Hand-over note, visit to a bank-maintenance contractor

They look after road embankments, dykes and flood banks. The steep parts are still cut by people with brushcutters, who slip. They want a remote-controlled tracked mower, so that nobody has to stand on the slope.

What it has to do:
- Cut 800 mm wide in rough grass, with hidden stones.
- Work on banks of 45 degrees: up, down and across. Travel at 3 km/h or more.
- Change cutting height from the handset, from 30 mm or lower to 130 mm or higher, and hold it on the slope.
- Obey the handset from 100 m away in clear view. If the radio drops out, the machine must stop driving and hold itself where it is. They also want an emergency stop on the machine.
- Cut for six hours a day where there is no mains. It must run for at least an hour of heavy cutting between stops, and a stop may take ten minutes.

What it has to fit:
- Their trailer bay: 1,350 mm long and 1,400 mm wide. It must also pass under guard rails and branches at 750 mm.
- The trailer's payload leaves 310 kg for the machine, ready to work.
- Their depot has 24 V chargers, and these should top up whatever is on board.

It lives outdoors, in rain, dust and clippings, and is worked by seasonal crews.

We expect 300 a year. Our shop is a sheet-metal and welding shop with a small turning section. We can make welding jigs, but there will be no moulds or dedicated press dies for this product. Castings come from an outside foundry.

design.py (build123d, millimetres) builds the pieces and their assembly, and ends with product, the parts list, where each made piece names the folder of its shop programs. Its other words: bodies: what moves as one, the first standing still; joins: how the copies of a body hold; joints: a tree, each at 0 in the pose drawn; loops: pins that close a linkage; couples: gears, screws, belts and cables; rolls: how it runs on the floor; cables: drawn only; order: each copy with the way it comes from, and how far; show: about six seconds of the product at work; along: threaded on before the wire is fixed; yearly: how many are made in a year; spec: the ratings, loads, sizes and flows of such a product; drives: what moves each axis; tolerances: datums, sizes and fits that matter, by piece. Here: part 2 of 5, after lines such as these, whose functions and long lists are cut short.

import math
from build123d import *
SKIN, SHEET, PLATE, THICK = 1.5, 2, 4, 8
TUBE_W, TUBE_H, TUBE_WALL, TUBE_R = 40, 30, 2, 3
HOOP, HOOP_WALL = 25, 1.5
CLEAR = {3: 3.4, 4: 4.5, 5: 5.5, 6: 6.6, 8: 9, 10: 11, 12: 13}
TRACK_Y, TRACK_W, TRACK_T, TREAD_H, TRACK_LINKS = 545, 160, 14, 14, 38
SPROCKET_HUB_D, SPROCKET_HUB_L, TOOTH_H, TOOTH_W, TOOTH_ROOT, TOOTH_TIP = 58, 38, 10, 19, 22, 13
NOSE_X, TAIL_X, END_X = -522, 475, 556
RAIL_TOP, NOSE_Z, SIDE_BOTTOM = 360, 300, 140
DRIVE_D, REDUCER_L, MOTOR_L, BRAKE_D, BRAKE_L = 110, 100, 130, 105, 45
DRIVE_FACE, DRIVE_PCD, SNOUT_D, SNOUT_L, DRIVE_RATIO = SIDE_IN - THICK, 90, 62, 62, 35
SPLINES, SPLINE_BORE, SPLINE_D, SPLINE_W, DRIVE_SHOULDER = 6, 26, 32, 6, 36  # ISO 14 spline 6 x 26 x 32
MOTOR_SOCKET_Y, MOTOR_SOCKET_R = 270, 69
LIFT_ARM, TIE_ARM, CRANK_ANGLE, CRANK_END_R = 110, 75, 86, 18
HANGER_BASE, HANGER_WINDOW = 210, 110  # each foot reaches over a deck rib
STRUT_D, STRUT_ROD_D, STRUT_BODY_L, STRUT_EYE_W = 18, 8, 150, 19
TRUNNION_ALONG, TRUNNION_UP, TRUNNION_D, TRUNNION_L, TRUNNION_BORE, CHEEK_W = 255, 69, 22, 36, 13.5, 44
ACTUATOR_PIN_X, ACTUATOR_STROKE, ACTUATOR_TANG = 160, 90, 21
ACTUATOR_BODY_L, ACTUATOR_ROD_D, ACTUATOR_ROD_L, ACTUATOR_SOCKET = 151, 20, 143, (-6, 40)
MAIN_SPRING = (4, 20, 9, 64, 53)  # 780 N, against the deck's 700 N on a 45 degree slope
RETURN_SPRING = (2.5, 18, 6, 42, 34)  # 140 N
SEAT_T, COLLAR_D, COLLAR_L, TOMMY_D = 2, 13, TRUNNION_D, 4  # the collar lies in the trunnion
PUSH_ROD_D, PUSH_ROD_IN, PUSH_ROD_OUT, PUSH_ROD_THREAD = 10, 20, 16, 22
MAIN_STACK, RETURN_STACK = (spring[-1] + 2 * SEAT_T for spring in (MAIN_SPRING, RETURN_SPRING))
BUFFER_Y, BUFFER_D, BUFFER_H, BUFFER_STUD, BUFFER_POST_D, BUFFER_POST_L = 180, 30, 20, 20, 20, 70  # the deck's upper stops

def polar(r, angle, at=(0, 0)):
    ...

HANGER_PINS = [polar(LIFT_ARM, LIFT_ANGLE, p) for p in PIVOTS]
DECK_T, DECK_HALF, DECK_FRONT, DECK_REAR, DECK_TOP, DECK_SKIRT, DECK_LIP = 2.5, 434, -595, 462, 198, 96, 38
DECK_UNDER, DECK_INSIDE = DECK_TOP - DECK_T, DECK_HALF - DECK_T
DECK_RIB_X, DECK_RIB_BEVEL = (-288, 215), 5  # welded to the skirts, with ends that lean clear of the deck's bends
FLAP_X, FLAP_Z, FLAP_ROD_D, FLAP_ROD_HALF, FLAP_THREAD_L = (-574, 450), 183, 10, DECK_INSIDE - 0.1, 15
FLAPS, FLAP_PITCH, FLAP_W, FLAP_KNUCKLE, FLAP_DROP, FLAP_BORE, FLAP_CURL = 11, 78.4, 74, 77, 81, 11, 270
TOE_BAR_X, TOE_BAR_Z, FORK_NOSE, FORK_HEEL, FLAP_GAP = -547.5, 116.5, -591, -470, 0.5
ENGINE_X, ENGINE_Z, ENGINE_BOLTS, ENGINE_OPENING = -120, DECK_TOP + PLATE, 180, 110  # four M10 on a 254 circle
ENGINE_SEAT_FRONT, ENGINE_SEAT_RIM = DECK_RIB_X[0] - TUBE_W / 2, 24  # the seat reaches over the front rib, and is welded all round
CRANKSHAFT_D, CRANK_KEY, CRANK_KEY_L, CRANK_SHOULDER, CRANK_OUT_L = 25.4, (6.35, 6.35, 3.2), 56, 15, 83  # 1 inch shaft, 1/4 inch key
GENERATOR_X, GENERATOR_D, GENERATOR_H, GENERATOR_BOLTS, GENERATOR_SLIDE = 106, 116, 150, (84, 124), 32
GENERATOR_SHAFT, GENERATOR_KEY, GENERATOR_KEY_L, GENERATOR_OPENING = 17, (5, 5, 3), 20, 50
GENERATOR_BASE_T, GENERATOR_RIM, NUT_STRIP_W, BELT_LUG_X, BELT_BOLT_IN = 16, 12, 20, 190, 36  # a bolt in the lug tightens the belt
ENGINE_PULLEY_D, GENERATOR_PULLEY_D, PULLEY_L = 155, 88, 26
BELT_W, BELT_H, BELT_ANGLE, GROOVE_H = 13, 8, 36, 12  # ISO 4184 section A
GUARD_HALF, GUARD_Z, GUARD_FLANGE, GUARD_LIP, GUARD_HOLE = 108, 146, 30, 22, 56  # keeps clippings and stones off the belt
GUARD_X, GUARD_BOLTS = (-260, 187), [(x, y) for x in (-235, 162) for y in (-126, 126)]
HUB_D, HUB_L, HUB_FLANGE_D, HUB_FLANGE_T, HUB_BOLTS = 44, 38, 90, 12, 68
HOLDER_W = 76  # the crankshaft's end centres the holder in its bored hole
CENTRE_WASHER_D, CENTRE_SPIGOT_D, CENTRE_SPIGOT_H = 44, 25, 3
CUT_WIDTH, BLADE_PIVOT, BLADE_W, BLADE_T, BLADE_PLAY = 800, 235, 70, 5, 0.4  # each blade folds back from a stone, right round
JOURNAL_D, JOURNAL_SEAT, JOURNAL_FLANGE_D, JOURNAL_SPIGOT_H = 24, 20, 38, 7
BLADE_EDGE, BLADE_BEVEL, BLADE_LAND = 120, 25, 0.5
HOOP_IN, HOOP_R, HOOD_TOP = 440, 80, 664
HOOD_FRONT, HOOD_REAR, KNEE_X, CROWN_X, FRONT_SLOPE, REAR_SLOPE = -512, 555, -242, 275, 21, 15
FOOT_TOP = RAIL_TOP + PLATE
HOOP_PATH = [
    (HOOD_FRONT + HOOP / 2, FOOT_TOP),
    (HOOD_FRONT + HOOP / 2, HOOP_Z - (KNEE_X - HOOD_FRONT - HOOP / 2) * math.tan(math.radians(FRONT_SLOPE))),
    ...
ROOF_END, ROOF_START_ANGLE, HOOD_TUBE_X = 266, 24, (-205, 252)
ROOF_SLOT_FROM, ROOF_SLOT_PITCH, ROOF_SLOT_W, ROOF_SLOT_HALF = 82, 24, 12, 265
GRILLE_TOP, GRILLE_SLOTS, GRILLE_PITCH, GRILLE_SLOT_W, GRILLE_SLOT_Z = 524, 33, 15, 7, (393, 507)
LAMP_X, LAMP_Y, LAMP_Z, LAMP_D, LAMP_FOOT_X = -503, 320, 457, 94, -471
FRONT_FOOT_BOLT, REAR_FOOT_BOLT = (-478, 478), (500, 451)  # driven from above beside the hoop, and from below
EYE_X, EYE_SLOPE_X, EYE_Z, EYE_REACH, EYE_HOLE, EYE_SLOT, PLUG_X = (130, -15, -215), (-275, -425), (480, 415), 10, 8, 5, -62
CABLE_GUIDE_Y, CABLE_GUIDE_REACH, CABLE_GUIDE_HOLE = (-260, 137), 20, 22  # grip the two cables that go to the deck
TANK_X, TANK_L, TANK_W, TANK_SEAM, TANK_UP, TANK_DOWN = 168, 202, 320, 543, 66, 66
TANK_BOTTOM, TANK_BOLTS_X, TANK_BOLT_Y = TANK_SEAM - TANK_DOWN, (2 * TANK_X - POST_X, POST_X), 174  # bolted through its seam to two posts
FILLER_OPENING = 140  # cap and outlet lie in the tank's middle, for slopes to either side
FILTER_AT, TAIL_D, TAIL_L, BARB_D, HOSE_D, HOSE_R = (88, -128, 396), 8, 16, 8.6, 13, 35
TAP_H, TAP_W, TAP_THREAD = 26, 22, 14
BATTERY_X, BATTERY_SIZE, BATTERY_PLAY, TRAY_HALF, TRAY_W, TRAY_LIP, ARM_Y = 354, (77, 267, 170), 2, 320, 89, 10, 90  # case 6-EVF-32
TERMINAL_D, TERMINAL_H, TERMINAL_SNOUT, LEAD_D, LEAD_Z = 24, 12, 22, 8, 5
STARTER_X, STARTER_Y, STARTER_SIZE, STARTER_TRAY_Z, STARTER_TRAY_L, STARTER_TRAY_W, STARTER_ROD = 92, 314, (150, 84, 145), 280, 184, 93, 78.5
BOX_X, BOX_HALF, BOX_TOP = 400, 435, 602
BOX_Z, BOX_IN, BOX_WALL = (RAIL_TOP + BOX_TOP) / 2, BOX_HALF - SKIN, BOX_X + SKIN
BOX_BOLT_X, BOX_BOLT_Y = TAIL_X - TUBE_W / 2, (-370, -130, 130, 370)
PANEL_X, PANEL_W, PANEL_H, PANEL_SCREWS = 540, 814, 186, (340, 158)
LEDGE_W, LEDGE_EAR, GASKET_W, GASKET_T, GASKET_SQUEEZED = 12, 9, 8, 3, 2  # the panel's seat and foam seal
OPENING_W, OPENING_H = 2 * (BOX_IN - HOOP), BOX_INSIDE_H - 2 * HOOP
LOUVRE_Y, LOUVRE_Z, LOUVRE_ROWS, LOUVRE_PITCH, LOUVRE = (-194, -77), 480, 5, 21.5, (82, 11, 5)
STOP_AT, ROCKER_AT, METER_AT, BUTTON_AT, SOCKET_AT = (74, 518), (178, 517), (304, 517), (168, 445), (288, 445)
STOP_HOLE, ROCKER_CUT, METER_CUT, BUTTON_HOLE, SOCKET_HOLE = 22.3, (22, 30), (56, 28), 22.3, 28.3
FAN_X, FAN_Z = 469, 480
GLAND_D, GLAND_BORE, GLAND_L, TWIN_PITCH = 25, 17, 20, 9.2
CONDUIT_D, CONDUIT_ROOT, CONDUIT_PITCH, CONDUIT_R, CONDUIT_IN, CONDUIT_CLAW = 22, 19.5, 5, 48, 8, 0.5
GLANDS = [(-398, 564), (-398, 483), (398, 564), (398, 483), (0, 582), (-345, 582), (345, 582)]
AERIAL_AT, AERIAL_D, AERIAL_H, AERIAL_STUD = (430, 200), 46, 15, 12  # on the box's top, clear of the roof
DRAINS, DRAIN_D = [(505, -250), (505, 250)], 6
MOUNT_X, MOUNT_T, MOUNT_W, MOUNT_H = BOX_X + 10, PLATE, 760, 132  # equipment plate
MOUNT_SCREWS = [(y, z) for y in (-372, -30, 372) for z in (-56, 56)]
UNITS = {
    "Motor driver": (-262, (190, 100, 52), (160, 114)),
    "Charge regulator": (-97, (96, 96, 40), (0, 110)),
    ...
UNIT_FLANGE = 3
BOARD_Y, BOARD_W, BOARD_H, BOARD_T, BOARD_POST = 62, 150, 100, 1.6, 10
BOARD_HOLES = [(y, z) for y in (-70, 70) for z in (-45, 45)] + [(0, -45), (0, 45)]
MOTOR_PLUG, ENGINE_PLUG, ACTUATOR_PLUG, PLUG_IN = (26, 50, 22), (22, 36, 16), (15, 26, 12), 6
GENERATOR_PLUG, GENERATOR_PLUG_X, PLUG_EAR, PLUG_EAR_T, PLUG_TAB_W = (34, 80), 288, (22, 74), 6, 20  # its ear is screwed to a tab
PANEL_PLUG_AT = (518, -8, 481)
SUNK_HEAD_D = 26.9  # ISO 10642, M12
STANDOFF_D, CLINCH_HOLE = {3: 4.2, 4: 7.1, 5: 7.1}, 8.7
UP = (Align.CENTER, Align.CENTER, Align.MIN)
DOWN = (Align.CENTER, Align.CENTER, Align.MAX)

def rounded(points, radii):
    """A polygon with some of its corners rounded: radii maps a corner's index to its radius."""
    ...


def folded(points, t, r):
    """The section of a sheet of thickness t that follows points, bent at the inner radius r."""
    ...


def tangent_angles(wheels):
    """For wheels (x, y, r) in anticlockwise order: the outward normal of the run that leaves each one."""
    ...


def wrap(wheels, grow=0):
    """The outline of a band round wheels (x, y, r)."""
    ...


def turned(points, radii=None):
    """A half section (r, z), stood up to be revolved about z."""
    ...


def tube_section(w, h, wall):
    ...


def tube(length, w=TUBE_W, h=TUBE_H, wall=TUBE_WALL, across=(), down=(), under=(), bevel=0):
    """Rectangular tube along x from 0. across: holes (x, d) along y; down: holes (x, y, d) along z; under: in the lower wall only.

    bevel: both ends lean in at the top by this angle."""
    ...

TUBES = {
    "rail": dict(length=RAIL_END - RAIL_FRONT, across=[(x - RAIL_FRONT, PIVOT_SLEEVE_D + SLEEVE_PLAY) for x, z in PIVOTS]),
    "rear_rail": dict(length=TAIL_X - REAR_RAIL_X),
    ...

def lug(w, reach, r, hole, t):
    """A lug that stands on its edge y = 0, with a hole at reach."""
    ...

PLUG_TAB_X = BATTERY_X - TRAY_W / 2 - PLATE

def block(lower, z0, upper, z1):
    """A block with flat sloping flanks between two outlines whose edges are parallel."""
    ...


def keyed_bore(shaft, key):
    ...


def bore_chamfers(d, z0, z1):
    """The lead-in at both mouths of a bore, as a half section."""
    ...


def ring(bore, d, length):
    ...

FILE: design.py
def make_trunnion():
    with BuildPart() as part:
        Cylinder(TRUNNION_D / 2, TRUNNION_L)
        chamfer(part.edges().filter_by(GeomType.CIRCLE), 1)
        Cylinder(TRUNNION_BORE / 2, TRUNNION_D, rotation=(0, 90, 0), mode=Mode.SUBTRACT)
    return part.part


PUSH_ROD_ENDS = (-COLLAR_L / 2 - MAIN_STACK - PUSH_ROD_IN, COLLAR_L / 2 + RETURN_STACK + PUSH_ROD_OUT)


def make_push_rod():  # origin in its collar; M10 at both ends
    with BuildPart() as part:
        with Locations((0, 0, PUSH_ROD_ENDS[0])):
            Cylinder(PUSH_ROD_D / 2, PUSH_ROD_ENDS[1] - PUSH_ROD_ENDS[0], align=UP)
        chamfer(part.edges().filter_by(GeomType.CIRCLE), 1)
        Cylinder(COLLAR_D / 2, COLLAR_L)
        Cylinder(TOMMY_D / 2, COLLAR_D, rotation=(0, 90, 0), mode=Mode.SUBTRACT)
    return part.part


def coil(wire, d, coils, free, fitted):
    return ring(d - 2 * wire, d, fitted)


def make_main_spring():
    return coil(*MAIN_SPRING)


def make_return_spring():
    return coil(*RETURN_SPRING)


# ================================================================ deck and cutter
def engine_holes():
    with BuildSketch(mode=Mode.PRIVATE) as sketch:
        with Locations((ENGINE_X, 0)):
            Circle(ENGINE_OPENING / 2)
            with GridLocations(ENGINE_BOLTS, ENGINE_BOLTS, 2, 2):
                Circle(CLEAR[10] / 2)
        with Locations((GENERATOR_X, 0)):  # slots to tension the belt
            SlotCenterToCenter(GENERATOR_SLIDE, GENERATOR_OPENING)
            with GridLocations(*GENERATOR_BOLTS, 2, 2):
                SlotCenterToCenter(GENERATOR_SLIDE, CLEAR[8])
    return sketch.sketch


def make_deck():
    y, z, bend = DECK_HALF - DECK_T / 2, DECK_TOP - DECK_T / 2, 2 * DECK_T
    lip_half = DECK_HALF - bend - 2 * DECK_T
    with BuildPart() as part:
        extrude(Plane.YZ.offset(DECK_FRONT) * folded([(-y, DECK_TOP - DECK_SKIRT), (-y, z), (y, z), (y, DECK_TOP - DECK_SKIRT)], DECK_T, DECK_T),
            amount=DECK_REAR - DECK_FRONT, dir=(1, 0, 0))
        for end, way in ((DECK_FRONT, -1), (DECK_REAR, 1)):  # the rear lip, behind the lower panel, keeps that edge from drumming
            x = end + way * (bend - DECK_T / 2)
            extrude(Plane.XZ * folded([(end - way * bend, z), (x, z), (x, DECK_TOP + DECK_LIP)], DECK_T, DECK_T), amount=lip_half, both=True)
        extrude(Plane.XY.offset(DECK_TOP) * engine_holes(), amount=-DECK_T, mode=Mode.SUBTRACT)
        with Locations(*[(x, 0, FLAP_Z) for x in FLAP_X]):
            Cylinder(CLEAR[6] / 2, 2 * DECK_HALF, rotation=(90, 0, 0), mode=Mode.SUBTRACT)
        with Locations(*[(x, y, DECK_TOP) for x, y in GUARD_BOLTS]):
            Hole(CLINCH_HOLE / 2, DECK_T)
    return part.part


def make_belt_guard():
    y, floor, top, out = GUARD_HALF - SKIN / 2, GUARD_Z + SKIN / 2, DECK_UNDER - SKIN / 2, GUARD_HALF + GUARD_FLANGE
    front, rear = GUARD_X[0] - 1.5 * SKIN, GUARD_X[1] + 1.5 * SKIN
    with BuildPart() as part:
        extrude(Plane.YZ.offset(GUARD_X[0]) * folded([(-out, top), (-y, top), (-y, floor), (y, floor), (y, top), (out, top)], SKIN, SKIN),
            amount=GUARD_X[1] - GUARD_X[0], dir=(1, 0, 0))
        extrude(Plane.XZ * folded([(front, GUARD_Z + GUARD_LIP), (front, floor), (rear, floor), (rear, GUARD_Z + GUARD_LIP)], SKIN, SKIN),
            amount=GUARD_HALF - 4 * SKIN, both=True)
        with Locations((ENGINE_X, 0, GUARD_Z + SKIN)):
            Hole(GUARD_HOLE / 2, SKIN)
        with Locations(*[(x, y, DECK_UNDER) for x, y in GUARD_BOLTS]):
            Hole(CLEAR[6] / 2, SKIN)
    return part.part


def make_deck_rib():
    return tube(**TUBES["deck_rib"])


def make_toe_bar():
    return tube(**TUBES["toe_bar"])


def make_rod_fork():
    rib, under_rib, bar_top, bar_rear = DECK_RIB_X[0] - TUBE_W / 2, DECK_UNDER - TUBE_H, TOE_BAR_Z + HOOP / 2, TOE_BAR_X + HOOP / 2
    with BuildPart() as part:
        with BuildSketch():
            add(rounded([(FORK_NOSE, DECK_UNDER), (FORK_NOSE, under_rib), (TOE_BAR_X - HOOP / 2, bar_top), (bar_rear, bar_top), (FORK_HEEL, under_rib),
                (rib, under_rib), (rib, DECK_UNDER)], {1: 10, 4: 60}))
            with Locations((FLAP_X[0], (FLAP_Z + bar_top) / 2)):  # the rod comes in from below
                SlotCenterToCenter(FLAP_Z - bar_top, FLAP_BORE, rotation=90, mode=Mode.SUBTRACT)
        extrude(amount=PLATE)
    return part.part


def make_belt_lug():
    return lug(36, PLATE + GENERATOR_BASE_T / 2, 12, CLEAR[8], THICK)


def make_nut_strip():
    with BuildPart() as part:
        with BuildSketch():
            SlotCenterToCenter(GENERATOR_BOLTS[0], NUT_STRIP_W)
            with GridLocations(GENERATOR_BOLTS[0], 0, 2, 1):
                Circle(4, mode=Mode.SUBTRACT)  # M8
        extrude(amount=THICK)
    return part.part


def make_engine_seat():
    right = [(ENGINE_SEAT_FRONT + ENGINE_SEAT_RIM, ENGINE_BOLTS / 2), (ENGINE_X + ENGINE_BOLTS / 2, ENGINE_BOLTS / 2),
        (GENERATOR_X + (GENERATOR_BOLTS[0] + GENERATOR_SLIDE) / 2, GENERATOR_BOLTS[1] / 2)]
    with BuildPart() as part:
        with BuildSketch():
            add(wrap([(x, y, ENGINE_SEAT_RIM) for x, y in right[::-1] + [(x, -y) for x, y in right]]))
            add(engine_holes(), mode=Mode.SUBTRACT)
        extrude(amount=PLATE)
    return part.part


def make_hanger():
    drop = HANGER_PINS[0][1] - DECK_TOP
    with BuildPart() as part:
        with BuildSketch():
            add(wrap([(0, 0, CRANK_END_R), (4 - HANGER_BASE / 2, 4 - drop, 4), (HANGER_BASE / 2 - 4, 4 - drop, 4)]))
            add(wrap([(0, -60, 6), (8 - HANGER_WINDOW / 2, 30 - drop, 8), (HANGER_WINDOW / 2 - 8, 30 - drop, 8)]), mode=Mode.SUBTRACT)
            Circle(CLEAR[10] / 2, mode=Mode.SUBTRACT)
        extrude(amount=THICK)
    return part.part


def make_flap():
    r = FLAP_BORE / 2
    with BuildPart() as part:
        with BuildSketch(Plane.XZ):
            Circle(r + SKIN)
            Circle(r, mode=Mode.SUBTRACT)
            Rectangle(2 * r, 2 * r, align=(Align.MIN, Align.MAX), mode=Mode.SUBTRACT)  # the knuckle is curled through FLAP_CURL
            with Locations((r, 0)):
                Rectangle(SKIN, 2 * r, align=(Align.MIN, Align.MAX))
        extrude(amount=FLAP_KNUCKLE / 2, both=True)
        with Locations((r, 0, 0)):
            Box(SKIN, FLAP_W, FLAP_DROP, align=(Align.MIN, Align.CENTER, Align.MAX))
        fillet(part.edges().filter_by(Axis.X).group_by(Axis.Z)[0], 3)
    return part.part


def make_flap_rod():
    with BuildPart() as part:
        Cylinder(FLAP_ROD_D / 2, 2 * FLAP_ROD_HALF)
        with Locations(*part.faces().filter_by(Axis.Z)):
            Hole(3, FLAP_THREAD_L)  # M6
            Hole(2.5, FLAP_THREAD_L + 4)
    return part.part


GROOVE_FLOOR = BELT_W - 2 * GROOVE_H * math.tan(math.radians(BELT_ANGLE / 2))


def pulley(d, shaft, key):
    r, z = d / 2, PULLEY_L / 2
    with BuildPart() as part:
        revolve(turned([(0, 0), (r, 0), (r, z - BELT_W / 2), (r - GROOVE_H, z - GROOVE_FLOOR / 2), (r - GROOVE_H, z + GROOVE_FLOOR / 2),
            (r, z + BELT_W / 2), (r, PULLEY_L - 0.8), (r - 0.8, PULLEY_L), (0, PULLEY_L)]), Axis.Z)
        extrude(keyed_bore(shaft, key), amount=PULLEY_L, mode=Mode.SUBTRACT)
        revolve(bore_chamfers(shaft, 0, PULLEY_L), Axis.Z, mode=Mode.SUBTRACT)
    return part.part


def make_engine_pulley():
    return pulley(ENGINE_PULLEY_D, CRANKSHAFT_D, CRANK_KEY)


def make_generator_pulley():
    return pulley(GENERATOR_PULLEY_D, GENERATOR_SHAFT, GENERATOR_KEY)


def make_cutter_hub():
    r = HUB_D / 2
    with BuildPart() as part:
        revolve(turned([(0, 0), (HUB_FLANGE_D / 2, 0), (HUB_FLANGE_D / 2, HUB_FLANGE_T), (r, HUB_FLANGE_T), (r, HUB_L - 0.8), (r - 0.8, HUB_L),
            (0, HUB_L)]), Axis.Z)
        extrude(keyed_bore(CRANKSHAFT_D, CRANK_KEY), amount=HUB_L, mode=Mode.SUBTRACT)
        revolve(bore_chamfers(CRANKSHAFT_D, 0, HUB_L), Axis.Z, mode=Mode.SUBTRACT)
        with GridLocations(0, HUB_BOLTS, 1, 2):
            Hole(5)  # M10
    return part.part


def make_blade_holder():
    with BuildPart() as part:
        with BuildSketch():
            SlotCenterToCenter(2 * BLADE_PIVOT, HOLDER_W, rotation=90)
            Circle(CRANKSHAFT_D / 2, mode=Mode.SUBTRACT)
            with GridLocations(0, 2 * BLADE_PIVOT, 1, 2):
                Circle(JOURNAL_SEAT / 2, mode=Mode.SUBTRACT)
            with GridLocations(0, HUB_BOLTS, 1, 2):
                Circle(CLEAR[10] / 2, mode=Mode.SUBTRACT)
        extrude(amount=THICK)
    return part.part


def make_centre_washer():
    with BuildPart() as part:
        Cylinder(CENTRE_WASHER_D / 2, PLATE, align=DOWN)
        Cylinder(CENTRE_SPIGOT_D / 2, CENTRE_SPIGOT_H, align=UP)
        Hole(CLEAR[12] / 2)
    return part.part


JOURNAL_L, JOURNAL_SPIGOT_D = BLADE_T + BLADE_PLAY, JOURNAL_SEAT - 0.1


def make_blade_journal():  # origin in the face that the holder bears on; its spigot, not the bolt, takes the blade's pull
    r, spigot, foot = JOURNAL_D / 2, JOURNAL_SPIGOT_D / 2, -JOURNAL_L - PLATE
    with BuildPart() as part:
        revolve(turned([(SUNK_HEAD_D / 2, foot), (JOURNAL_FLANGE_D / 2, foot), (JOURNAL_FLANGE_D / 2, -JOURNAL_L), (r, -JOURNAL_L), (r, 0), (spigot, 0),
            (spigot, JOURNAL_SPIGOT_H - 0.5), (spigot - 0.5, JOURNAL_SPIGOT_H), (CLEAR[12] / 2, JOURNAL_SPIGOT_H),
            (CLEAR[12] / 2, foot + (SUNK_HEAD_D - CLEAR[12]) / 2)]), Axis.Z)
    return part.part


def blade_blank():
    with BuildPart() as part:
        with BuildSketch():
            with Locations((BLADE_PIVOT + CUT_WIDTH / 4, 0)):
                SlotCenterToCenter(CUT_WIDTH / 2, BLADE_W)
            Circle(CUT_WIDTH / 2, mode=Mode.INTERSECT)
            with Locations((BLADE_PIVOT, 0)):
                Circle((JOURNAL_D + BLADE_PLAY) / 2, mode=Mode.SUBTRACT)
        extrude(amount=BLADE_T)
    return part.part


def make_blade():
    y = -BLADE_W / 2
    with BuildPart() as part:
        add(blade_blank())
        with BuildSketch(Plane.YZ.offset(CUT_WIDTH / 2)):  # the leading edge is bevelled
            Polygon((y, BLADE_LAND), (y + (BLADE_T - BLADE_LAND) / math.tan(math.radians(BLADE_BEVEL)), BLADE_T), (y, BLADE_T), align=None)
        extrude(amount=-BLADE_EDGE, mode=Mode.SUBTRACT)
    return part.part


# ================================================================ hood
def make_hoop():
    with BuildPart() as part:
        with BuildLine(Plane.XZ) as path:
            FilletPolyline(*HOOP_PATH, radius=HOOP_R)
        sweep(Pos(HOOP_PATH[0][0], 0, FOOT_TOP) * tube_section(HOOP, HOOP, HOOP_WALL), path.line)
    return part.part


def make_hood_tube():
    return tube(**TUBES["hood_tube"])


ROOF_TOP = HOOD_TOP - TUBE_R  # on the flat of the hoops' sides
ROOF_R = HOOP_R + HOOP / 2 - TUBE_R - SKIN
SHOULDER = (HOOP_PATH[1][0] + HOOP_R, HOOP_PATH[1][1] - HOOP_R * math.tan(math.radians(45 - FRONT_SLOPE / 2)))  # centre of the hoop's front bend


def make_roof():
    r = ROOF_R + SKIN / 2
    start, slope = polar(r, 180 - ROOF_START_ANGLE, SHOULDER), polar(r, 90 + FRONT_SLOPE, SHOULDER)
    corner = polar(r * math.tan(math.radians(90 - FRONT_SLOPE - ROOF_START_ANGLE) / 2), 90 - ROOF_START_ANGLE, start)
    knee = (KNEE_X - (r - HOOP_R) * math.tan(math.radians(FRONT_SLOPE / 2)), ROOF_TOP - SKIN / 2)
    ux, uz = polar(1, FRONT_SLOPE)
    with BuildPart() as part:
        extrude(Plane.XZ * folded([polar(-2, 90 - ROOF_START_ANGLE, start), corner, knee, (ROOF_END, knee[1])], SKIN, ROOF_R), amount=HOOP_IN, both=True)
        with BuildSketch(Plane((slope[0], 0, slope[1]), (ux, 0, uz), (-uz, 0, ux))):
            for row, bridge in enumerate((96, 36, 16)):
                with Locations((ROOF_SLOT_FROM - (2 - row) * ROOF_SLOT_PITCH, 0)), GridLocations(0, ROOF_SLOT_HALF + bridge / 2, 1, 2):
                    SlotOverall(ROOF_SLOT_HALF - bridge / 2, ROOF_SLOT_W, rotation=90)
        extrude(amount=SKIN, both=True, mode=Mode.SUBTRACT)
        with Locations((TANK_X, 0, ROOF_TOP)):
            Hole(FILLER_OPENING / 2, SKIN)
    return part.part


def make_grille():
    with BuildPart() as part:
        with BuildSketch():
            with Locations((0, FOOT_TOP)):
                Rectangle(2 * HOOP_IN, GRILLE_TOP - FOOT_TOP, align=(Align.CENTER, Align.MIN))
            with Locations((0, sum(GRILLE_SLOT_Z) / 2)), GridLocations(GRILLE_PITCH, 0, GRILLE_SLOTS, 1):
                SlotOverall(GRILLE_SLOT_Z[1] - GRILLE_SLOT_Z[0], GRILLE_SLOT_W, rotation=90, mode=Mode.SUBTRACT)
            with Locations((-LAMP_Y, LAMP_Z), (LAMP_Y, LAMP_Z)):
                Circle(LAMP_D / 2 - 4, mode=Mode.SUBTRACT)
        extrude(amount=SKIN)
    return part.part


def make_cable_eye():  # open at the side, so that the cable pulls out and the hood lifts off
    with BuildPart() as part:
        add(lug(16, EYE_REACH, 8, EYE_HOLE, SHEET))
        with Locations((0, EYE_REACH, 0)):
            Box(EYE_HOLE * 2, EYE_SLOT, SHEET, align=(Align.MIN, Align.CENTER, Align.MIN), mode=Mode.SUBTRACT)
    return part.part


def make_cable_guide():
    return lug(34, CABLE_GUIDE_REACH, 17, CABLE_GUIDE_HOLE, SHEET)


def foot(x0, x1, y1, bolt):
    y0 = HOOP_IN
    with BuildPart() as part:
        with BuildSketch():
            with Locations(((x0 + x1) / 2, (y0 + y1) / 2)):
                RectangleRounded(x1 - x0, y1 - y0, 3)
            with Locations(bolt):
                Circle(CLEAR[8] / 2, mode=Mode.SUBTRACT)
        extrude(amount=PLATE)
    return part.part


def make_front_foot():
    return foot(HOOD_FRONT - 3, FRONT_FOOT_BOLT[0] + 12, FRONT_FOOT_BOLT[1] + 11, FRONT_FOOT_BOLT)


def make_rear_foot():
    return foot(REAR_FOOT_BOLT[0] - 16, END_X, HOOP_IN + HOOP, REAR_FOOT_BOLT)


# ================================================================ control box
def make_box_shell():
    x, z0, z1 = BOX_X + SKIN / 2, RAIL_TOP + SKIN / 2, BOX_TOP - SKIN / 2
    with BuildPart() as part:
        extrude(Plane.XZ * folded([(END_X, z0), (x, z0), (x, z1), (END_X, z1)], SKIN, SKIN), amount=BOX_IN, both=True)
        with BuildSketch(Plane.YZ.offset(BOX_X)):
            with Locations(*GLANDS):
                Circle(GLAND_D / 2 + 0.15)
            with Locations(*[(y, BOX_Z + z) for y, z in MOUNT_SCREWS]):
                Circle(STANDOFF_D[5] / 2)
        extrude(amount=SKIN, mode=Mode.SUBTRACT)
        with Locations(*[(BOX_BOLT_X, y, z0) for y in BOX_BOLT_Y]):
            Cylinder(CLINCH_HOLE / 2, SKIN, mode=Mode.SUBTRACT)
        with Locations(*[(x, y, z0) for x, y in DRAINS]):
            Cylinder(DRAIN_D / 2, SKIN, mode=Mode.SUBTRACT)
        with Locations((*AERIAL_AT, z1)):
            Cylinder(AERIAL_STUD / 2 + 0.25, SKIN, mode=Mode.SUBTRACT)
    return part.part


def make_box_end():
    with BuildPart() as part:
        with BuildSketch():
            with Locations(((BOX_X + END_X) / 2, BOX_Z)):
                RectangleRounded(END_X - BOX_X, BOX_TOP - RAIL_TOP, 2 * SKIN)
        extrude(amount=SKIN)
    return part.part


def make_fan_end():
    with BuildPart() as part:
        add(make_box_end())
        with Locations((FAN_X, FAN_Z, SKIN)):
            Hole(FAN_BORE / 2)
            with GridLocations(FAN_P, FAN_P, 2, 2):
                Hole(CLEAR[4] / 2)
    return part.part


def make_frame_bar():
    return tube(**TUBES["frame_bar"])


def make_frame_upright():
    return tube(**TUBES["frame_upright"])


LOUVRES = [(y, LOUVRE_Z + (row - (LOUVRE_ROWS - 1) / 2) * LOUVRE_PITCH) for y in LOUVRE_Y for row in range(LOUVRE_ROWS)]
PANEL_HOLES = [(k * PANEL_SCREWS[0], BOX_Z + s * PANEL_SCREWS[1] / 2) for s in (-1, 1) for k in (-1, 0, 1)]


def make_panel_ledge():
    with BuildPart() as part:
        with BuildSketch():
            with Locations((0, BOX_Z)):
                Rectangle(OPENING_W, OPENING_H)
                RectangleRounded(OPENING_W - 2 * LEDGE_W, OPENING_H - 2 * LEDGE_W, 5, mode=Mode.SUBTRACT)
            with Locations(*PANEL_HOLES):
                Circle(LEDGE_EAR)
                Circle(STANDOFF_D[4] / 2, mode=Mode.SUBTRACT)
        extrude(amount=PLATE)
    return part.part


def make_panel_gasket():
    with BuildPart() as part:
        with BuildSketch():
            with Locations((0, BOX_Z)):
                Rectangle(PANEL_W - 1, PANEL_H - 1)
                Rectangle(PANEL_W - 1 - 2 * GASKET_W, PANEL_H - 1 - 2 * GASKET_W, mode=Mode.SUBTRACT)
        extrude(amount=GASKET_T)
    return part.part


def make_panel():
    length, w, h = LOUVRE
    x, y = length / 2, w / 2
    with BuildPart() as hood:  # a louvre's hood: open along its lower edge, falling to the other three
        Box(length, w, SKIN, align=DOWN)
        add(block([(-x, -y), (x, -y), (x, y), (-x, y)], 0, [(h - x, -y), (x - h, -y), (x - h, 0.02 - y), (h - x, 0.02 - y)], h))
    with BuildPart() as part:
        with BuildSketch():
            with Locations((0, BOX_Z)):
                Rectangle(PANEL_W, PANEL_H)
            with Locations(*PANEL_HOLES):
                Circle(CLEAR[4] / 2, mode=Mode.SUBTRACT)
            for at, d in ((STOP_AT, STOP_HOLE), (BUTTON_AT, BUTTON_HOLE), (SOCKET_AT, SOCKET_HOLE)):
                with Locations(at):
                    Circle(d / 2, mode=Mode.SUBTRACT)
            for at, size in ((ROCKER_AT, ROCKER_CUT), (METER_AT, METER_CUT)):
                with Locations(at):
                    Rectangle(*size, mode=Mode.SUBTRACT)
        extrude(amount=SKIN)
        with Locations(*[(y, z, SKIN) for y, z in LOUVRES]):
            add(hood.part)
        with Locations(*LOUVRES):
            add(hood.part, mode=Mode.SUBTRACT)
    return part.part


def unit_holes(name):
    y, size, (dy, dz) = UNITS[name]
    return sorted({(y + a * dy / 2, b * dz / 2) for a in (-1, 1) for b in (-1, 1)})


UNIT_SCREWS = [hole for name in UNITS for hole in unit_holes(name)]


def make_equipment_plate():
    with BuildPart() as part:
        with BuildSketch():
            RectangleRounded(MOUNT_W, MOUNT_H, 5)
            for places, d in ((MOUNT_SCREWS, CLEAR[5]), (UNIT_SCREWS, 4), ([(BOARD_Y + y, z) for y, z in BOARD_HOLES], STANDOFF_D[3])):
                with Locations(*places):
                    Circle(d / 2, mode=Mode.SUBTRACT)
        extrude(amount=MOUNT_T)
    return part.part


def make_relay_board():
    with BuildPart() as part:
        with BuildSketch():
            Rectangle(BOARD_W, BOARD_H)
            with Locations(*BOARD_HOLES):
                Circle(1.6, mode=Mode.SUBTRACT)
        extrude(amount=BOARD_T)
    return part.part


# ================================================================ bought units
def make_reducer_case():
    r, bore = DRIVE_D / 2, DRIVE_SHOULDER / 2 + 0.05
    with BuildPart() as part:
        revolve(turned([(13, -REDUCER_L), (r, -REDUCER_L), (r, -REDUCER_L + 16), (r - 3, -REDUCER_L + 19), (r - 3, -25), (r, -22), (r, 0),
            (SNOUT_D / 2, 0), (SNOUT_D / 2, 20), (SNOUT_D / 2 - 3, 23), (SNOUT_D / 2 - 3, SNOUT_L), (bore, SNOUT_L), (bore, -28), (42, -28),
            (42, 12 - REDUCER_L), (13, 12 - REDUCER_L)]), Axis.Z)
        with PolarLocations(DRIVE_PCD / 2, 4, 45):
            Hole(5, 20)  # M10
    return part.part


SPROCKET_SEAT = TRACK_Y - SPROCKET_HUB_L / 2 - DRIVE_FACE
DRIVE_SHAFT_END = SPROCKET_SEAT + SPROCKET_HUB_L - 1


def key_seat(shaft, key, length, z):
    """A key's outline on the floor of its seat in a shaft along z."""
    with BuildSketch(Plane((shaft / 2 - key[2], 0, z), (0, 0, 1), (1, 0, 0)), mode=Mode.PRIVATE) as sketch:
        SlotOverall(length, key[0])
    return sketch.sketch


def make_reducer_output():
    r, shoulder = SPLINE_BORE / 2 - 0.02, DRIVE_SHOULDER / 2
    with BuildPart() as part:  # planet carrier and splined output shaft
        revolve(turned([(0, -60), (40, -60), (40, -28.1), (shoulder, -28.1), (shoulder, SPROCKET_SEAT), (r, SPROCKET_SEAT), (r, DRIVE_SHAFT_END - 0.5),
            (r - 0.5, DRIVE_SHAFT_END), (0, DRIVE_SHAFT_END)]), Axis.Z)
        with BuildSketch(Plane.XY.offset(SPROCKET_SEAT)):
            with PolarLocations(0, SPLINES // 2, 0, 180):
                Rectangle(SPLINE_D, SPLINE_W - 0.05)
            Circle(SPLINE_D / 2 - 0.15, mode=Mode.INTERSECT)
        extrude(amount=SPROCKET_HUB_L - 2)
        with Locations((0, 0, DRIVE_SHAFT_END)):
            Hole(4, 22)  # M8
    return part.part


def make_motor_stator():
    r, top, bottom = DRIVE_D / 2, -REDUCER_L, -REDUCER_L - MOTOR_L
    with BuildPart() as part:
        revolve(turned([(7.05, bottom), (r, bottom), (r, top), (7.05, top), (7.05, top - 14), (31, top - 14), (31, bottom + 14),
            (7.05, bottom + 14)]), Axis.Z)
        with Locations((0, 0, top - MOTOR_L / 2)), PolarLocations(r, 20):
            Box(10, 9, MOTOR_L - 28, mode=Mode.SUBTRACT)  # cooling ribs
        with Locations((MOTOR_SOCKET_R + MOTOR_PLUG[0] / 2, 0, MOTOR_SOCKET_Y - DRIVE_FACE)):
            Box(MOTOR_SOCKET_R + MOTOR_PLUG[0] / 2 - r + 8, MOTOR_PLUG[0], 24, align=(Align.MAX, Align.CENTER, Align.MAX))  # socket
        with Locations((MOTOR_SOCKET_R, 0, MOTOR_SOCKET_Y - DRIVE_FACE)):
            Cylinder(MOTOR_PLUG[2] / 2, PLUG_IN, align=UP)
    return part.part


def make_motor_rotor():
    top, bottom = -REDUCER_L - 14.1, 14.1 - REDUCER_L - MOTOR_L
    with BuildPart() as part:  # with the sun gear at one end and the brake disc at the other
        revolve(turned([(0, bottom - 38), (32, bottom - 38), (32, bottom - 30), (7, bottom - 30), (7, bottom), (30, bottom), (30, top), (7, top),
            (7, -86), (12, -86), (12, -60.5), (0, -60.5)]), Axis.Z)
    return part.part


def make_motor_brake():
    top = -REDUCER_L - MOTOR_L
    with BuildPart() as part:
        revolve(turned([(0, top - BRAKE_L), (BRAKE_D / 2, top - BRAKE_L), (BRAKE_D / 2, top), (7.5, top), (7.5, top - 15.6), (33, top - 15.6),
            (33, top - 24.2), (0, top - 24.2)], {1: 4}), Axis.Z)
    return part.part


def make_key(key, length):
    with BuildPart() as part:
        with BuildSketch():
            SlotOverall(length, key[0])
        extrude(amount=key[1])
    return part.part


def make_actuator_case():  # origin at its rear pin; the rod leaves along -x
    with BuildPart() as part:
        with BuildSketch(Plane.YZ.offset(-16)):  # gearbox
            with Locations((0, 19)):
                RectangleRounded(42, 82, 17)
        extrude(amount=-26)
        with BuildSketch(Plane.YZ.offset(-42)):  # foot of the tube
            RectangleRounded(42, 42, 8)
        extrude(amount=-20)
        with BuildSketch(Plane.YZ.offset(-42)):  # tube with the limit switches
            RectangleRounded(37, 37, 8)
            with GridLocations(37, 14, 2, 2):
                Circle(1.6, mode=Mode.SUBTRACT)
        extrude(amount=42 - ACTUATOR_BODY_L)
        with BuildSketch(Plane.YZ.offset(-42)):  # motor
            with Locations((0, 39.5)):
                Circle(19.5)
        extrude(amount=48 - ACTUATOR_BODY_L)
        fillet(part.edges().filter_by(GeomType.CIRCLE).filter_by(lambda e: e.radius > 19).sort_by(Axis.X)[0], 5)
        with BuildSketch(Plane.YZ.offset(-22)):  # seam of the gearbox's cover
            with Locations((0, 19)):
                RectangleRounded(44, 84, 18)
                RectangleRounded(40.4, 80.4, 16.2, mode=Mode.SUBTRACT)
        extrude(amount=-0.8, mode=Mode.SUBTRACT)
        with BuildSketch(Plane.YZ.offset(-16)):  # the cover's screws
            with Locations((0, 19)), GridLocations(30, 52, 2, 2):
                Circle(2.8)
                RegularPolygon(1.4, 6, mode=Mode.SUBTRACT)
        extrude(amount=1.5)
        with Locations((ACTUATOR_SOCKET[0], 0, ACTUATOR_SOCKET[1])):
            Cylinder(ACTUATOR_PLUG[0] / 2, 10, rotation=(0, 90, 0), align=DOWN)  # socket
            Cylinder(ACTUATOR_PLUG[2] / 2, PLUG_IN, rotation=(0, 90, 0), align=UP)
        with BuildSketch(Plane.XZ):
            with Locations((-8, 0)):
                SlotOverall(36, 20)
            Circle(4.1, mode=Mode.SUBTRACT)
        extrude(amount=ACTUATOR_TANG / 2, both=True)
        with Locations((-36, 0, 0)):
            Cylinder(ACTUATOR_ROD_D / 2 + 0.05, ACTUATOR_BODY_L, rotation=(0, -90, 0), align=UP, mode=Mode.SUBTRACT)
    return part.part


def make_actuator_rod():
    with BuildPart() as part:
        Cylinder(ACTUATOR_ROD_D / 2, ACTUATOR_ROD_L, align=DOWN)
        Hole(5, PUSH_ROD_IN + 3)  # M10
    return part.part


def strut_eye():
    with BuildPart() as part:
        Cylinder(8, STRUT_EYE_W, rotation=(90, 0, 0))
        Cylinder(STRUT_ROD_D / 2, 12, align=UP)
        Cylinder(4.05, STRUT_EYE_W, rotation=(90, 0, 0), mode=Mode.SUBTRACT)
    return part.part


def make_strut_cylinder():
    with BuildPart() as part:
        revolve(turned([(0, 11), (STRUT_D / 2, 11), (STRUT_D / 2, STRUT_BODY_L + 11), (STRUT_ROD_D / 2 + 0.05, STRUT_BODY_L + 11),
            (STRUT_ROD_D / 2 + 0.05, 15), (0, 15)], {1: 3, 2: 2}), Axis.Z)
        add(strut_eye())
    return part.part


def make_strut_rod():
    with BuildPart() as part:
        with Locations((0, 0, 11)):
            Cylinder(STRUT_ROD_D / 2, STRUT_BODY_L - 5, align=UP)
        add(strut_eye())
    return part.part


SHROUD_Z, SHROUD_TOP, FAN_RING_R, STARTER_SOCKET = 176, 292, 112, (78, 132, 112)

def make_crankcase():  # origin on the crankshaft, in the mounting face; the cylinder points forward
    with BuildPart() as part:
        revolve(turned([(17.55, 0), (100, 0), (116, 40), (116, 50), (108, 52), (108, SHROUD_Z), (17.55, SHROUD_Z), (17.55, 140), (85, 140), (85, 30),
            (17.55, 30)]), Axis.Z)
        with GridLocations(ENGINE_BOLTS, ENGINE_BOLTS, 2, 2):
            Cylinder(17, 46, align=UP)
        with Locations((-90, 0, 112)):
            Cylinder(50, 150, rotation=(0, -90, 0), align=UP)
        with BuildSketch(*[Plane.YZ.offset(-116 - 12 * k) for k in range(10)]):  # cooling fins
            with Locations((0, 112)):
                RectangleRounded(136, 124, 14)
        extrude(amount=-4)
        with BuildSketch(Plane.YZ.offset(-236)):  # rocker cover
            with Locations((0, 112)):
                RectangleRounded(104, 96, 20)
        extrude(amount=-34, taper=8)
        with Locations((-165, -45, 120)):
            Cylinder(20, 100, rotation=(90, 0, 0), align=UP)  # carburettor
        with Locations((-195, 45, 90)):
            Cylinder(14, 76, rotation=(-90, 0, 0), align=UP)  # exhaust pipe
        with Locations((40, 132, 56)):
            Cylinder(36, SHROUD_Z - 56, align=UP)  # starter motor
        with Locations(STARTER_SOCKET):
            Cylinder(ENGINE_PLUG[0] / 2, 8, rotation=(0, 90, 0), align=DOWN)
            Cylinder(ENGINE_PLUG[2] / 2, PLUG_IN, rotation=(0, 90, 0), align=UP)
        with Locations((42, -118, 110)):
            Cylinder(26, 34, rotation=(90, 0, 0))  # fuel pump
        with Locations((-62, -98, 120)):  # governor plate, with the lever and screw that set the speed
            Box(70, 26, 60)
            with Locations((0, -14, 0)):
                Box(56, 2, 8, rotation=(0, 30, 0))
                Cylinder(6, 8, rotation=(90, 0, 0))
        with Locations((86, -62, 40)):  # oil filler with its dipstick
            Cylinder(11, 126, align=UP)
            with Locations((0, 0, 112)):
                Cylinder(16, 14, align=UP)
        with GridLocations(ENGINE_BOLTS, ENGINE_BOLTS, 2, 2):
            Cylinder(5, 24, align=UP, mode=Mode.SUBTRACT)  # M10
    return part.part


def make_shroud():
    plan = [(0, 0, 142), (-195, 52, 42), (-195, -52, 42)]
    with BuildPart() as part:
        extrude(Plane.XY.offset(SHROUD_Z) * wrap(plan), amount=SHROUD_TOP - SHROUD_Z, dir=(0, 0, 1))
        fillet(part.edges().group_by(Axis.Z)[-1], 30)
        with BuildSketch(Plane.XZ):  # the nose falls toward the front
            Polygon((-240, SHROUD_TOP - 24), (-120, SHROUD_TOP + 1), (-240, SHROUD_TOP + 1), align=None)
        extrude(amount=150, both=True, mode=Mode.SUBTRACT)
        with Locations((0, 0, SHROUD_Z)):
            Cylinder(FAN_RING_R + 14, 86, align=UP, mode=Mode.SUBTRACT)
            Cylinder(FAN_RING_R - 14, SHROUD_TOP, align=UP, mode=Mode.SUBTRACT)
    return part.part


def make_fan_screen():
    with BuildPart() as part:
        with Locations((0, 0, SHROUD_TOP)):
            Cylinder(FAN_RING_R - 3, 20, align=UP)
            Cylinder(FAN_RING_R - 14, 20, align=UP, mode=Mode.SUBTRACT)
        with BuildSketch(Plane.XY.offset(SHROUD_TOP + 14)):
            for r in range(86, 30, -13):
                Circle(r + 3)
                Circle(r, mode=Mode.SUBTRACT)
            Circle(24)
            with PolarLocations(0, 6, 0, 180):
                Rectangle(2 * FAN_RING_R - 20, 4)
        extrude(amount=6)
    return part.part


def make_fan_ring():
    return ring(2 * FAN_RING_R - 26, 2 * FAN_RING_R - 6, 2)


def make_air_filter():
    with BuildPart() as part:
        with Locations((-140, -188, 130)):
            Box(190, 86, 148, align=UP)
        fillet(part.edges().filter_by(Axis.Z), 30)
        fillet(part.edges().group_by(Axis.Z)[-1], 14)
        with Locations((-165, -165, 120)):
            Box(56, 40, 50)
        with Locations((-184, -188, 278), (-96, -188, 278)):
            Cylinder(16, 18, align=UP)
    return part.part


def make_silencer():
    with BuildPart() as part:
        with Locations((-150, 166, 90)):
            Box(190, 90, 104)
        fillet(part.edges().filter_by(Axis.X), 28)
        with Locations((-245, 166, 90)):
            Cylinder(13, 22, rotation=(0, -90, 0), align=UP)
            Cylinder(11, 22, rotation=(0, -90, 0), align=UP, mode=Mode.SUBTRACT)
    return part.part


CRANK_KEY_Z = -CRANK_SHOULDER - 4 - CRANK_KEY_L / 2


def make_crankshaft():
    r, end = CRANKSHAFT_D / 2 - 0.01, -CRANK_OUT_L
    with BuildPart() as part:  # with its web, and the flywheel on top
        revolve(turned([(6, end), (r - 0.5, end), (r, end + 0.5), (r, -CRANK_SHOULDER), (17.5, -CRANK_SHOULDER), (17.5, 30.1), (62, 30.1),
            (62, 139.9), (17.5, 139.9), (17.5, SHROUD_Z + 6), (105, SHROUD_Z + 6), (105, SHROUD_Z + 44), (0, SHROUD_Z + 44), (0, end + 34),
            (6, end + 34)]), Axis.Z)
        with Locations((0, 0, SHROUD_Z + 44)), PolarLocations(80, 12):
            Box(44, 4, 36, align=UP)  # blower vanes
        extrude(key_seat(CRANKSHAFT_D, CRANK_KEY, CRANK_KEY_L, CRANK_KEY_Z), amount=CRANK_KEY[1], mode=Mode.SUBTRACT)
    return part.part


def make_generator_stator():
    r = GENERATOR_D / 2
    with BuildPart() as part:
        revolve(turned([(12.05, 0), (r, 0), (r, GENERATOR_H), (0, GENERATOR_H), (0, GENERATOR_H - 16), (37, GENERATOR_H - 16), (37, 20), (12.05, 20)],
            {2: 8}), Axis.Z)
        with BuildSketch():
            RectangleRounded(GENERATOR_BOLTS[0] + 2 * GENERATOR_RIM, GENERATOR_BOLTS[1] + 2 * GENERATOR_RIM, GENERATOR_RIM)
            Circle(r - 5, mode=Mode.SUBTRACT)
            with GridLocations(*GENERATOR_BOLTS, 2, 2):
                Circle(CLEAR[8] / 2, mode=Mode.SUBTRACT)
        extrude(amount=GENERATOR_BASE_T)
        with Locations((r, 0, GENERATOR_BASE_T / 2)):
            Cylinder(4, BELT_BOLT_IN, rotation=(0, 90, 0), align=DOWN, mode=Mode.SUBTRACT)  # M8
        with Locations((0, 0, GENERATOR_H / 2 + 5)), PolarLocations(r, 16):
            Box(8, 10, GENERATOR_H - 50, mode=Mode.SUBTRACT)
    return part.part


GENERATOR_KEY_Z, GENERATOR_END = -CRANK_SHOULDER - PULLEY_L / 2, 1 - CRANK_SHOULDER - PULLEY_L


def make_generator_rotor():
    r, end = GENERATOR_SHAFT / 2 - 0.01, GENERATOR_END
    with BuildPart() as part:
        revolve(turned([(4, end), (r - 0.5, end), (r, end + 0.5), (r, -CRANK_SHOULDER), (12, -CRANK_SHOULDER), (12, 20.1), (36, 20.1),
            (36, GENERATOR_H - 16.1), (0, GENERATOR_H - 16.1), (0, end + 20), (4, end + 20)]), Axis.Z)
        extrude(key_seat(GENERATOR_SHAFT, GENERATOR_KEY, GENERATOR_KEY_L, GENERATOR_KEY_Z), amount=GENERATOR_KEY[1], mode=Mode.SUBTRACT)
    return part.part


def make_belt():
    wheels = [(ENGINE_X, 0, ENGINE_PULLEY_D / 2), (GENERATOR_X, 0, GENERATOR_PULLEY_D / 2)]
    narrow = BELT_W / 2 - BELT_H * math.tan(math.radians(BELT_ANGLE / 2))
    normal = tangent_angles(wheels)[0]
    with BuildPart() as part:
        with BuildSketch(Plane((*polar(ENGINE_PULLEY_D / 2, normal, wheels[0]), 0), (*polar(1, normal), 0), (*polar(1, normal - 90), 0))):
            Polygon((0, -BELT_W / 2), (0, BELT_W / 2), (-BELT_H, narrow), (-BELT_H, -narrow), align=None)
        sweep(path=wrap(wheels).outer_wire())
    return part.part


def make_tank():  # origin in the underside of its seam
    with BuildPart() as part:
        with BuildSketch():
            RectangleRounded(TANK_L, TANK_W, 32)
        extrude(amount=TANK_UP, taper=3)
        with BuildSketch():
            RectangleRounded(TANK_L - 4, TANK_W - 2, 32)
        extrude(amount=-TANK_DOWN, taper=7)
        fillet(part.edges().group_by(Axis.Z)[-1] + part.edges().group_by(Axis.Z)[0], 14)
        with BuildSketch():
            RectangleRounded(TANK_L + 10, TANK_W + 12, 36)
            RectangleRounded(TANK_BOLTS_X[1] - TANK_BOLTS_X[0] + 32, 2 * TANK_BOLT_Y + 24, 12)
            with GridLocations(TANK_BOLTS_X[1] - TANK_BOLTS_X[0], 2 * TANK_BOLT_Y, 2, 2):
                Circle(CLEAR[6] / 2, mode=Mode.SUBTRACT)
        extrude(amount=SHEET)
        with Locations((0, 0, -TANK_DOWN)):
            Cylinder(TAP_THREAD / 2, 12, align=UP, mode=Mode.SUBTRACT)  # outlet, M14 x 1
    return part.part


def hose_tail(end, way):
    """The half section of a barbed tail, from its root to its end at z = end."""
    return [(TAIL_D / 2, end - way * 4), (BARB_D / 2, end - way * 4), (TAIL_D / 2 - 0.3, end), (0, end)]


def make_fuel_tap():  # origin in the tank's floor
    with BuildPart() as part:
        revolve(turned([(0, 10), (TAP_THREAD / 2, 10), (TAP_THREAD / 2, 0), (9, 0), (9, -TAP_H), (TAIL_D / 2, -TAP_H),
            *hose_tail(-TAP_H - TAIL_L, -1)]), Axis.Z)
        with Locations((0, 0, TAP_W / 2 - TAP_H)):
            Box(TAP_W, TAP_W, TAP_W)
            with Locations((7, -TAP_W / 2 - 2, -8), (-8, -TAP_W / 2 - 2, 7)):
                Box(8, 4, 8)  # the lever's stops
            Cylinder(4.05, TAP_W, rotation=(90, 0, 0), align=UP, mode=Mode.SUBTRACT)
    return part.part


def make_fuel_tap_lever():
    with BuildPart() as part:
        with Locations((0, -TAP_W / 2 - 0.1, TAP_W / 2 - TAP_H)):
            Cylinder(4, TAP_W / 2, rotation=(-90, 0, 0), align=UP)
            Cylinder(4.6, 4, rotation=(90, 0, 0), align=UP)
            Box(6, 4, 28, align=(Align.CENTER, Align.MAX, Align.MAX))
    return part.part


def make_tank_cap():
    with BuildPart() as part:
        with BuildSketch():
            Circle(34)
            with PolarLocations(37, 10):
                Circle(6, mode=Mode.SUBTRACT)
        extrude(amount=16)
    return part.part


def make_fuel_filter():
    with BuildPart() as part:
        revolve(turned([*hose_tail(-30, -1)[::-1], (TAIL_D / 2, -16), (15, -12), (17, 8), (20, 8), (20, 13), (TAIL_D / 2, 16), *hose_tail(30, 1)]), Axis.Z)
    return part.part


def make_fuel_hose():
    with BuildPart() as part:
        with BuildLine() as path:
            FilletPolyline((TANK_X, 0, TANK_BOTTOM - TAP_H - 1), (TANK_X, 0, FILTER_AT[2]), (TANK_X, *FILTER_AT[1:]), (FILTER_AT[0] + 17, *FILTER_AT[1:]),
                radius=HOSE_R)
        with BuildSketch(Plane(path.line @ 0, z_dir=path.line % 0)):
            Circle(HOSE_D / 2)
            Circle(TAIL_D / 2, mode=Mode.SUBTRACT)
        sweep()
    return part.part


def battery(size, posts):
    with BuildPart() as part:
        with BuildSketch():
            RectangleRounded(size[0], size[1], 5)
        extrude(amount=size[2])
        with Locations(*[(x, y, size[2]) for x, y in posts]):
            Cylinder(8, 8, align=UP)
            Cylinder(3, 8, align=UP, mode=Mode.SUBTRACT)  # M6
    return part.part


def make_terminal():  # origin on top of the post; the lead leaves along x
    with BuildPart() as part:
        revolve(turned([(0, -7), (3, -7), (3, 0), (8.2, 0), (8.2, -7), (TERMINAL_D / 2, -7), (TERMINAL_D / 2, TERMINAL_H), (0, TERMINAL_H)], {6: 3}), Axis.Z)
        with BuildSketch(Plane.YZ.offset(TERMINAL_SNOUT)):
            with Locations((0, LEAD_Z)):
                Circle(LEAD_D / 2 + 2)
                Circle(LEAD_D / 2 + 0.1, mode=Mode.SUBTRACT)
        extrude(amount=TERMINAL_D / 2 - TERMINAL_SNOUT - 3)
    return part.part


BATTERY_POSTS = [(10, s * (BATTERY_SIZE[1] / 2 - 28)) for s in (-1, 1)]
STARTER_POSTS = [(s * (STARTER_SIZE[0] / 2 - 16), -28) for s in (-1, 1)]


def make_battery():
    return battery(BATTERY_SIZE, BATTERY_POSTS)


def make_starter_battery():
    return battery(STARTER_SIZE, STARTER_POSTS)


def make_lamp():  # origin in the middle of its face; it shines along -x
    foot_x, drop = LAMP_FOOT_X - LAMP_X, LAMP_Z - RAIL_TOP
    with BuildPart() as part:
        with BuildSketch():
            add(rounded([(0, 0), (44, 0), (44, 26), (30, LAMP_D / 2 - 4), (12, LAMP_D / 2 - 4), (12, LAMP_D / 2), (0, LAMP_D / 2)], {2: 8, 3: 8}))
        revolve(axis=Axis.X)
        with BuildSketch(Plane.YZ.offset(44)):  # cooling rings
            for r in (22, 16, 10):
                Circle(r)
                Circle(r - 3, mode=Mode.SUBTRACT)
        extrude(amount=-4, mode=Mode.SUBTRACT)
        with Locations((foot_x - 12, 0, -drop)):
            Box(4, 30, drop - LAMP_D / 2 + 10, align=UP)
        with Locations((foot_x, 0, -drop)):
            Box(28, 30, 3, align=UP)
            Cylinder(CLEAR[8] / 2, 3, align=UP, mode=Mode.SUBTRACT)
    return part.part


def make_lamp_lens():
    with BuildPart() as part:
        Cylinder(LAMP_D / 2 - 5, 3, align=UP)
    return part.part


def make_unit(name):
    """A cased unit on a flange, with two rows of terminals on its face."""
    y, (w, h, depth), (dy, dz) = UNITS[name]
    with BuildPart() as part:
        with BuildSketch():
            RectangleRounded(w, dz + 12, 3)
            with Locations(*[(u - y, v) for u, v in unit_holes(name)]):
                Circle(CLEAR[4] / 2, mode=Mode.SUBTRACT)
        extrude(amount=UNIT_FLANGE)
        Box(w, h, depth - 8, align=UP)
        with Locations((0, 0, depth - 8)):
            with GridLocations(0, h - 14, 1, 2):
                Box(w - 8, 12, 8, align=UP)
            if w > 80:
                with GridLocations(12, 0, w // 12, 1):
                    Box(3, h - 36, 8, align=UP)  # cooling fins
    return part.part


def make_gland(bore, count=1):
    with BuildPart() as part:
        with BuildSketch():
            RegularPolygon(15, 6, major_radius=False)
        extrude(amount=7)
        Cylinder(14, GLAND_L, align=UP)
        Cylinder(GLAND_D / 2, 10, align=DOWN)
        with GridLocations(TWIN_PITCH, 0, count, 1):
            Hole(bore / 2)
    return part.part


def make_conduit_fitting():
    with BuildPart() as part:
        add(make_gland(GLAND_BORE))
        with Locations((0, 0, GLAND_L)):
            Hole(CONDUIT_D / 2, CONDUIT_IN)
        groove = GLAND_L - CONDUIT_IN + 0.6 * CONDUIT_PITCH
        revolve(turned([(CONDUIT_D / 2, groove), (CONDUIT_D / 2 - CONDUIT_CLAW, groove), (CONDUIT_D / 2, groove + 1.8)]), Axis.Z)  # catches in the first groove
    return part.part


# The conduits' corners (x, z), from the box's front wall
UPPER_CONDUIT, UPPER_LEAN = [(CONDUIT_IN - GLAND_L, 0), (-62, 0), (-128, 74), (-154, 74)], 40
LOWER_CONDUIT = [(CONDUIT_IN - GLAND_L, 0), (-66, 0), (-85, -58)]
BRANCH = (-108, 52), (-130, 44)  # where the actuator's cable leaves the upper conduit's slit


def conduit(corners):
    with BuildPart() as part:
        with BuildLine(Plane.XZ) as path:
            FilletPolyline(*corners, radius=CONDUIT_R)
        wire = path.wire()
        with BuildSketch(Plane(wire @ 0, z_dir=wire % 0)):
            Circle(CONDUIT_ROOT / 2)
            Circle(GLAND_BORE / 2, mode=Mode.SUBTRACT)
        sweep()
        stations = [k * CONDUIT_PITCH / wire.length for k in range(int(wire.length / CONDUIT_PITCH))]
        with Locations(*[Plane(wire @ u, z_dir=wire % u) for u in stations]):
            add(ring(CONDUIT_ROOT - 1, CONDUIT_D, 0.6 * CONDUIT_PITCH))
    return part.part


def make_upper_conduit():
    start, end = (Vector(x, 0, z) for x, z in BRANCH)
    with BuildPart() as part:
        add(conduit(UPPER_CONDUIT))
        with Locations(Plane(start, z_dir=end - start)):
            Cylinder(5.5, CONDUIT_D, align=UP, mode=Mode.SUBTRACT)
    return part.part


def make_lower_conduit():
    return conduit(LOWER_CONDUIT)


def make_round_plug(d, length, thread_d=None):
    """A keyed plug with a ribbed locking ring; its cable leaves at the top."""
    with BuildPart() as part:
        Cylinder(d / 2, 0.4 * length, align=UP)
        with PolarLocations(d / 2, 8):
            Box(0.06 * d, 0.15 * d, 0.4 * length, align=UP, mode=Mode.SUBTRACT)
        Cylinder(0.42 * d, length, align=UP)
        chamfer(part.edges().sort_by(Axis.Z)[-1], 0.06 * d)
        if thread_d:
            Cylinder(thread_d / 2, PLUG_IN, align=UP, mode=Mode.SUBTRACT)
    return part.part


def make_generator_plug():  # both halves, mated
    with BuildPart() as part:
        add(make_round_plug(*GENERATOR_PLUG))
        with BuildSketch(Plane.YZ.offset(PLUG_TAB_X - GENERATOR_PLUG_X)):
            with Locations((PLUG_EAR[0] / 2, PLUG_EAR[1])):
                SlotCenterToCenter(PLUG_EAR[0], 12)
            with Locations(PLUG_EAR):
                Circle(CLEAR[5] / 2, mode=Mode.SUBTRACT)
        extrude(amount=-PLUG_EAR_T)
    return part.part


def make_panel_plug():
    with BuildPart() as part:
        Box(18, 50, 28)
        with Locations((0, 0, 14)):
            Box(8, 20, 3, align=UP)  # latch
        Box(PANEL_X - SKIN - PANEL_PLUG_AT[0], 25, 25, align=(Align.MIN, Align.CENTER, Align.CENTER))  # clip
    return part.part


def make_buffer():
    with BuildPart() as part:
        Cylinder(BUFFER_D / 2, BUFFER_H - SHEET, align=UP)
        fillet(part.edges().sort_by(Axis.Z)[0], 3)
    return part.part


def make_buffer_stud():
    with BuildPart() as part:
        with Locations((0, 0, BUFFER_H)):
            Cylinder(BUFFER_D / 2, SHEET, align=DOWN)
            Cylinder(4, BUFFER_STUD, align=UP)
        chamfer(part.edges().sort_by(Axis.Z)[-1], 0.8)
    return part.part


def panel_nut(d, flats, h):
    with BuildPart() as part:
        with BuildSketch():
            RegularPolygon(flats / 2, 6, major_radius=False)
            Circle(d / 2, mode=Mode.SUBTRACT)
        extrude(amount=h)
    return part.part


def make_aerial():
    with BuildPart() as part:
        Cylinder(AERIAL_D / 2, AERIAL_H, align=UP)
        fillet(part.edges().sort_by(Axis.Z)[-1], 10)
        Cylinder(AERIAL_STUD / 2, 12, align=DOWN)
    return part.part


def make_stop_disc():
    return ring(STOP_HOLE, 64, 1)
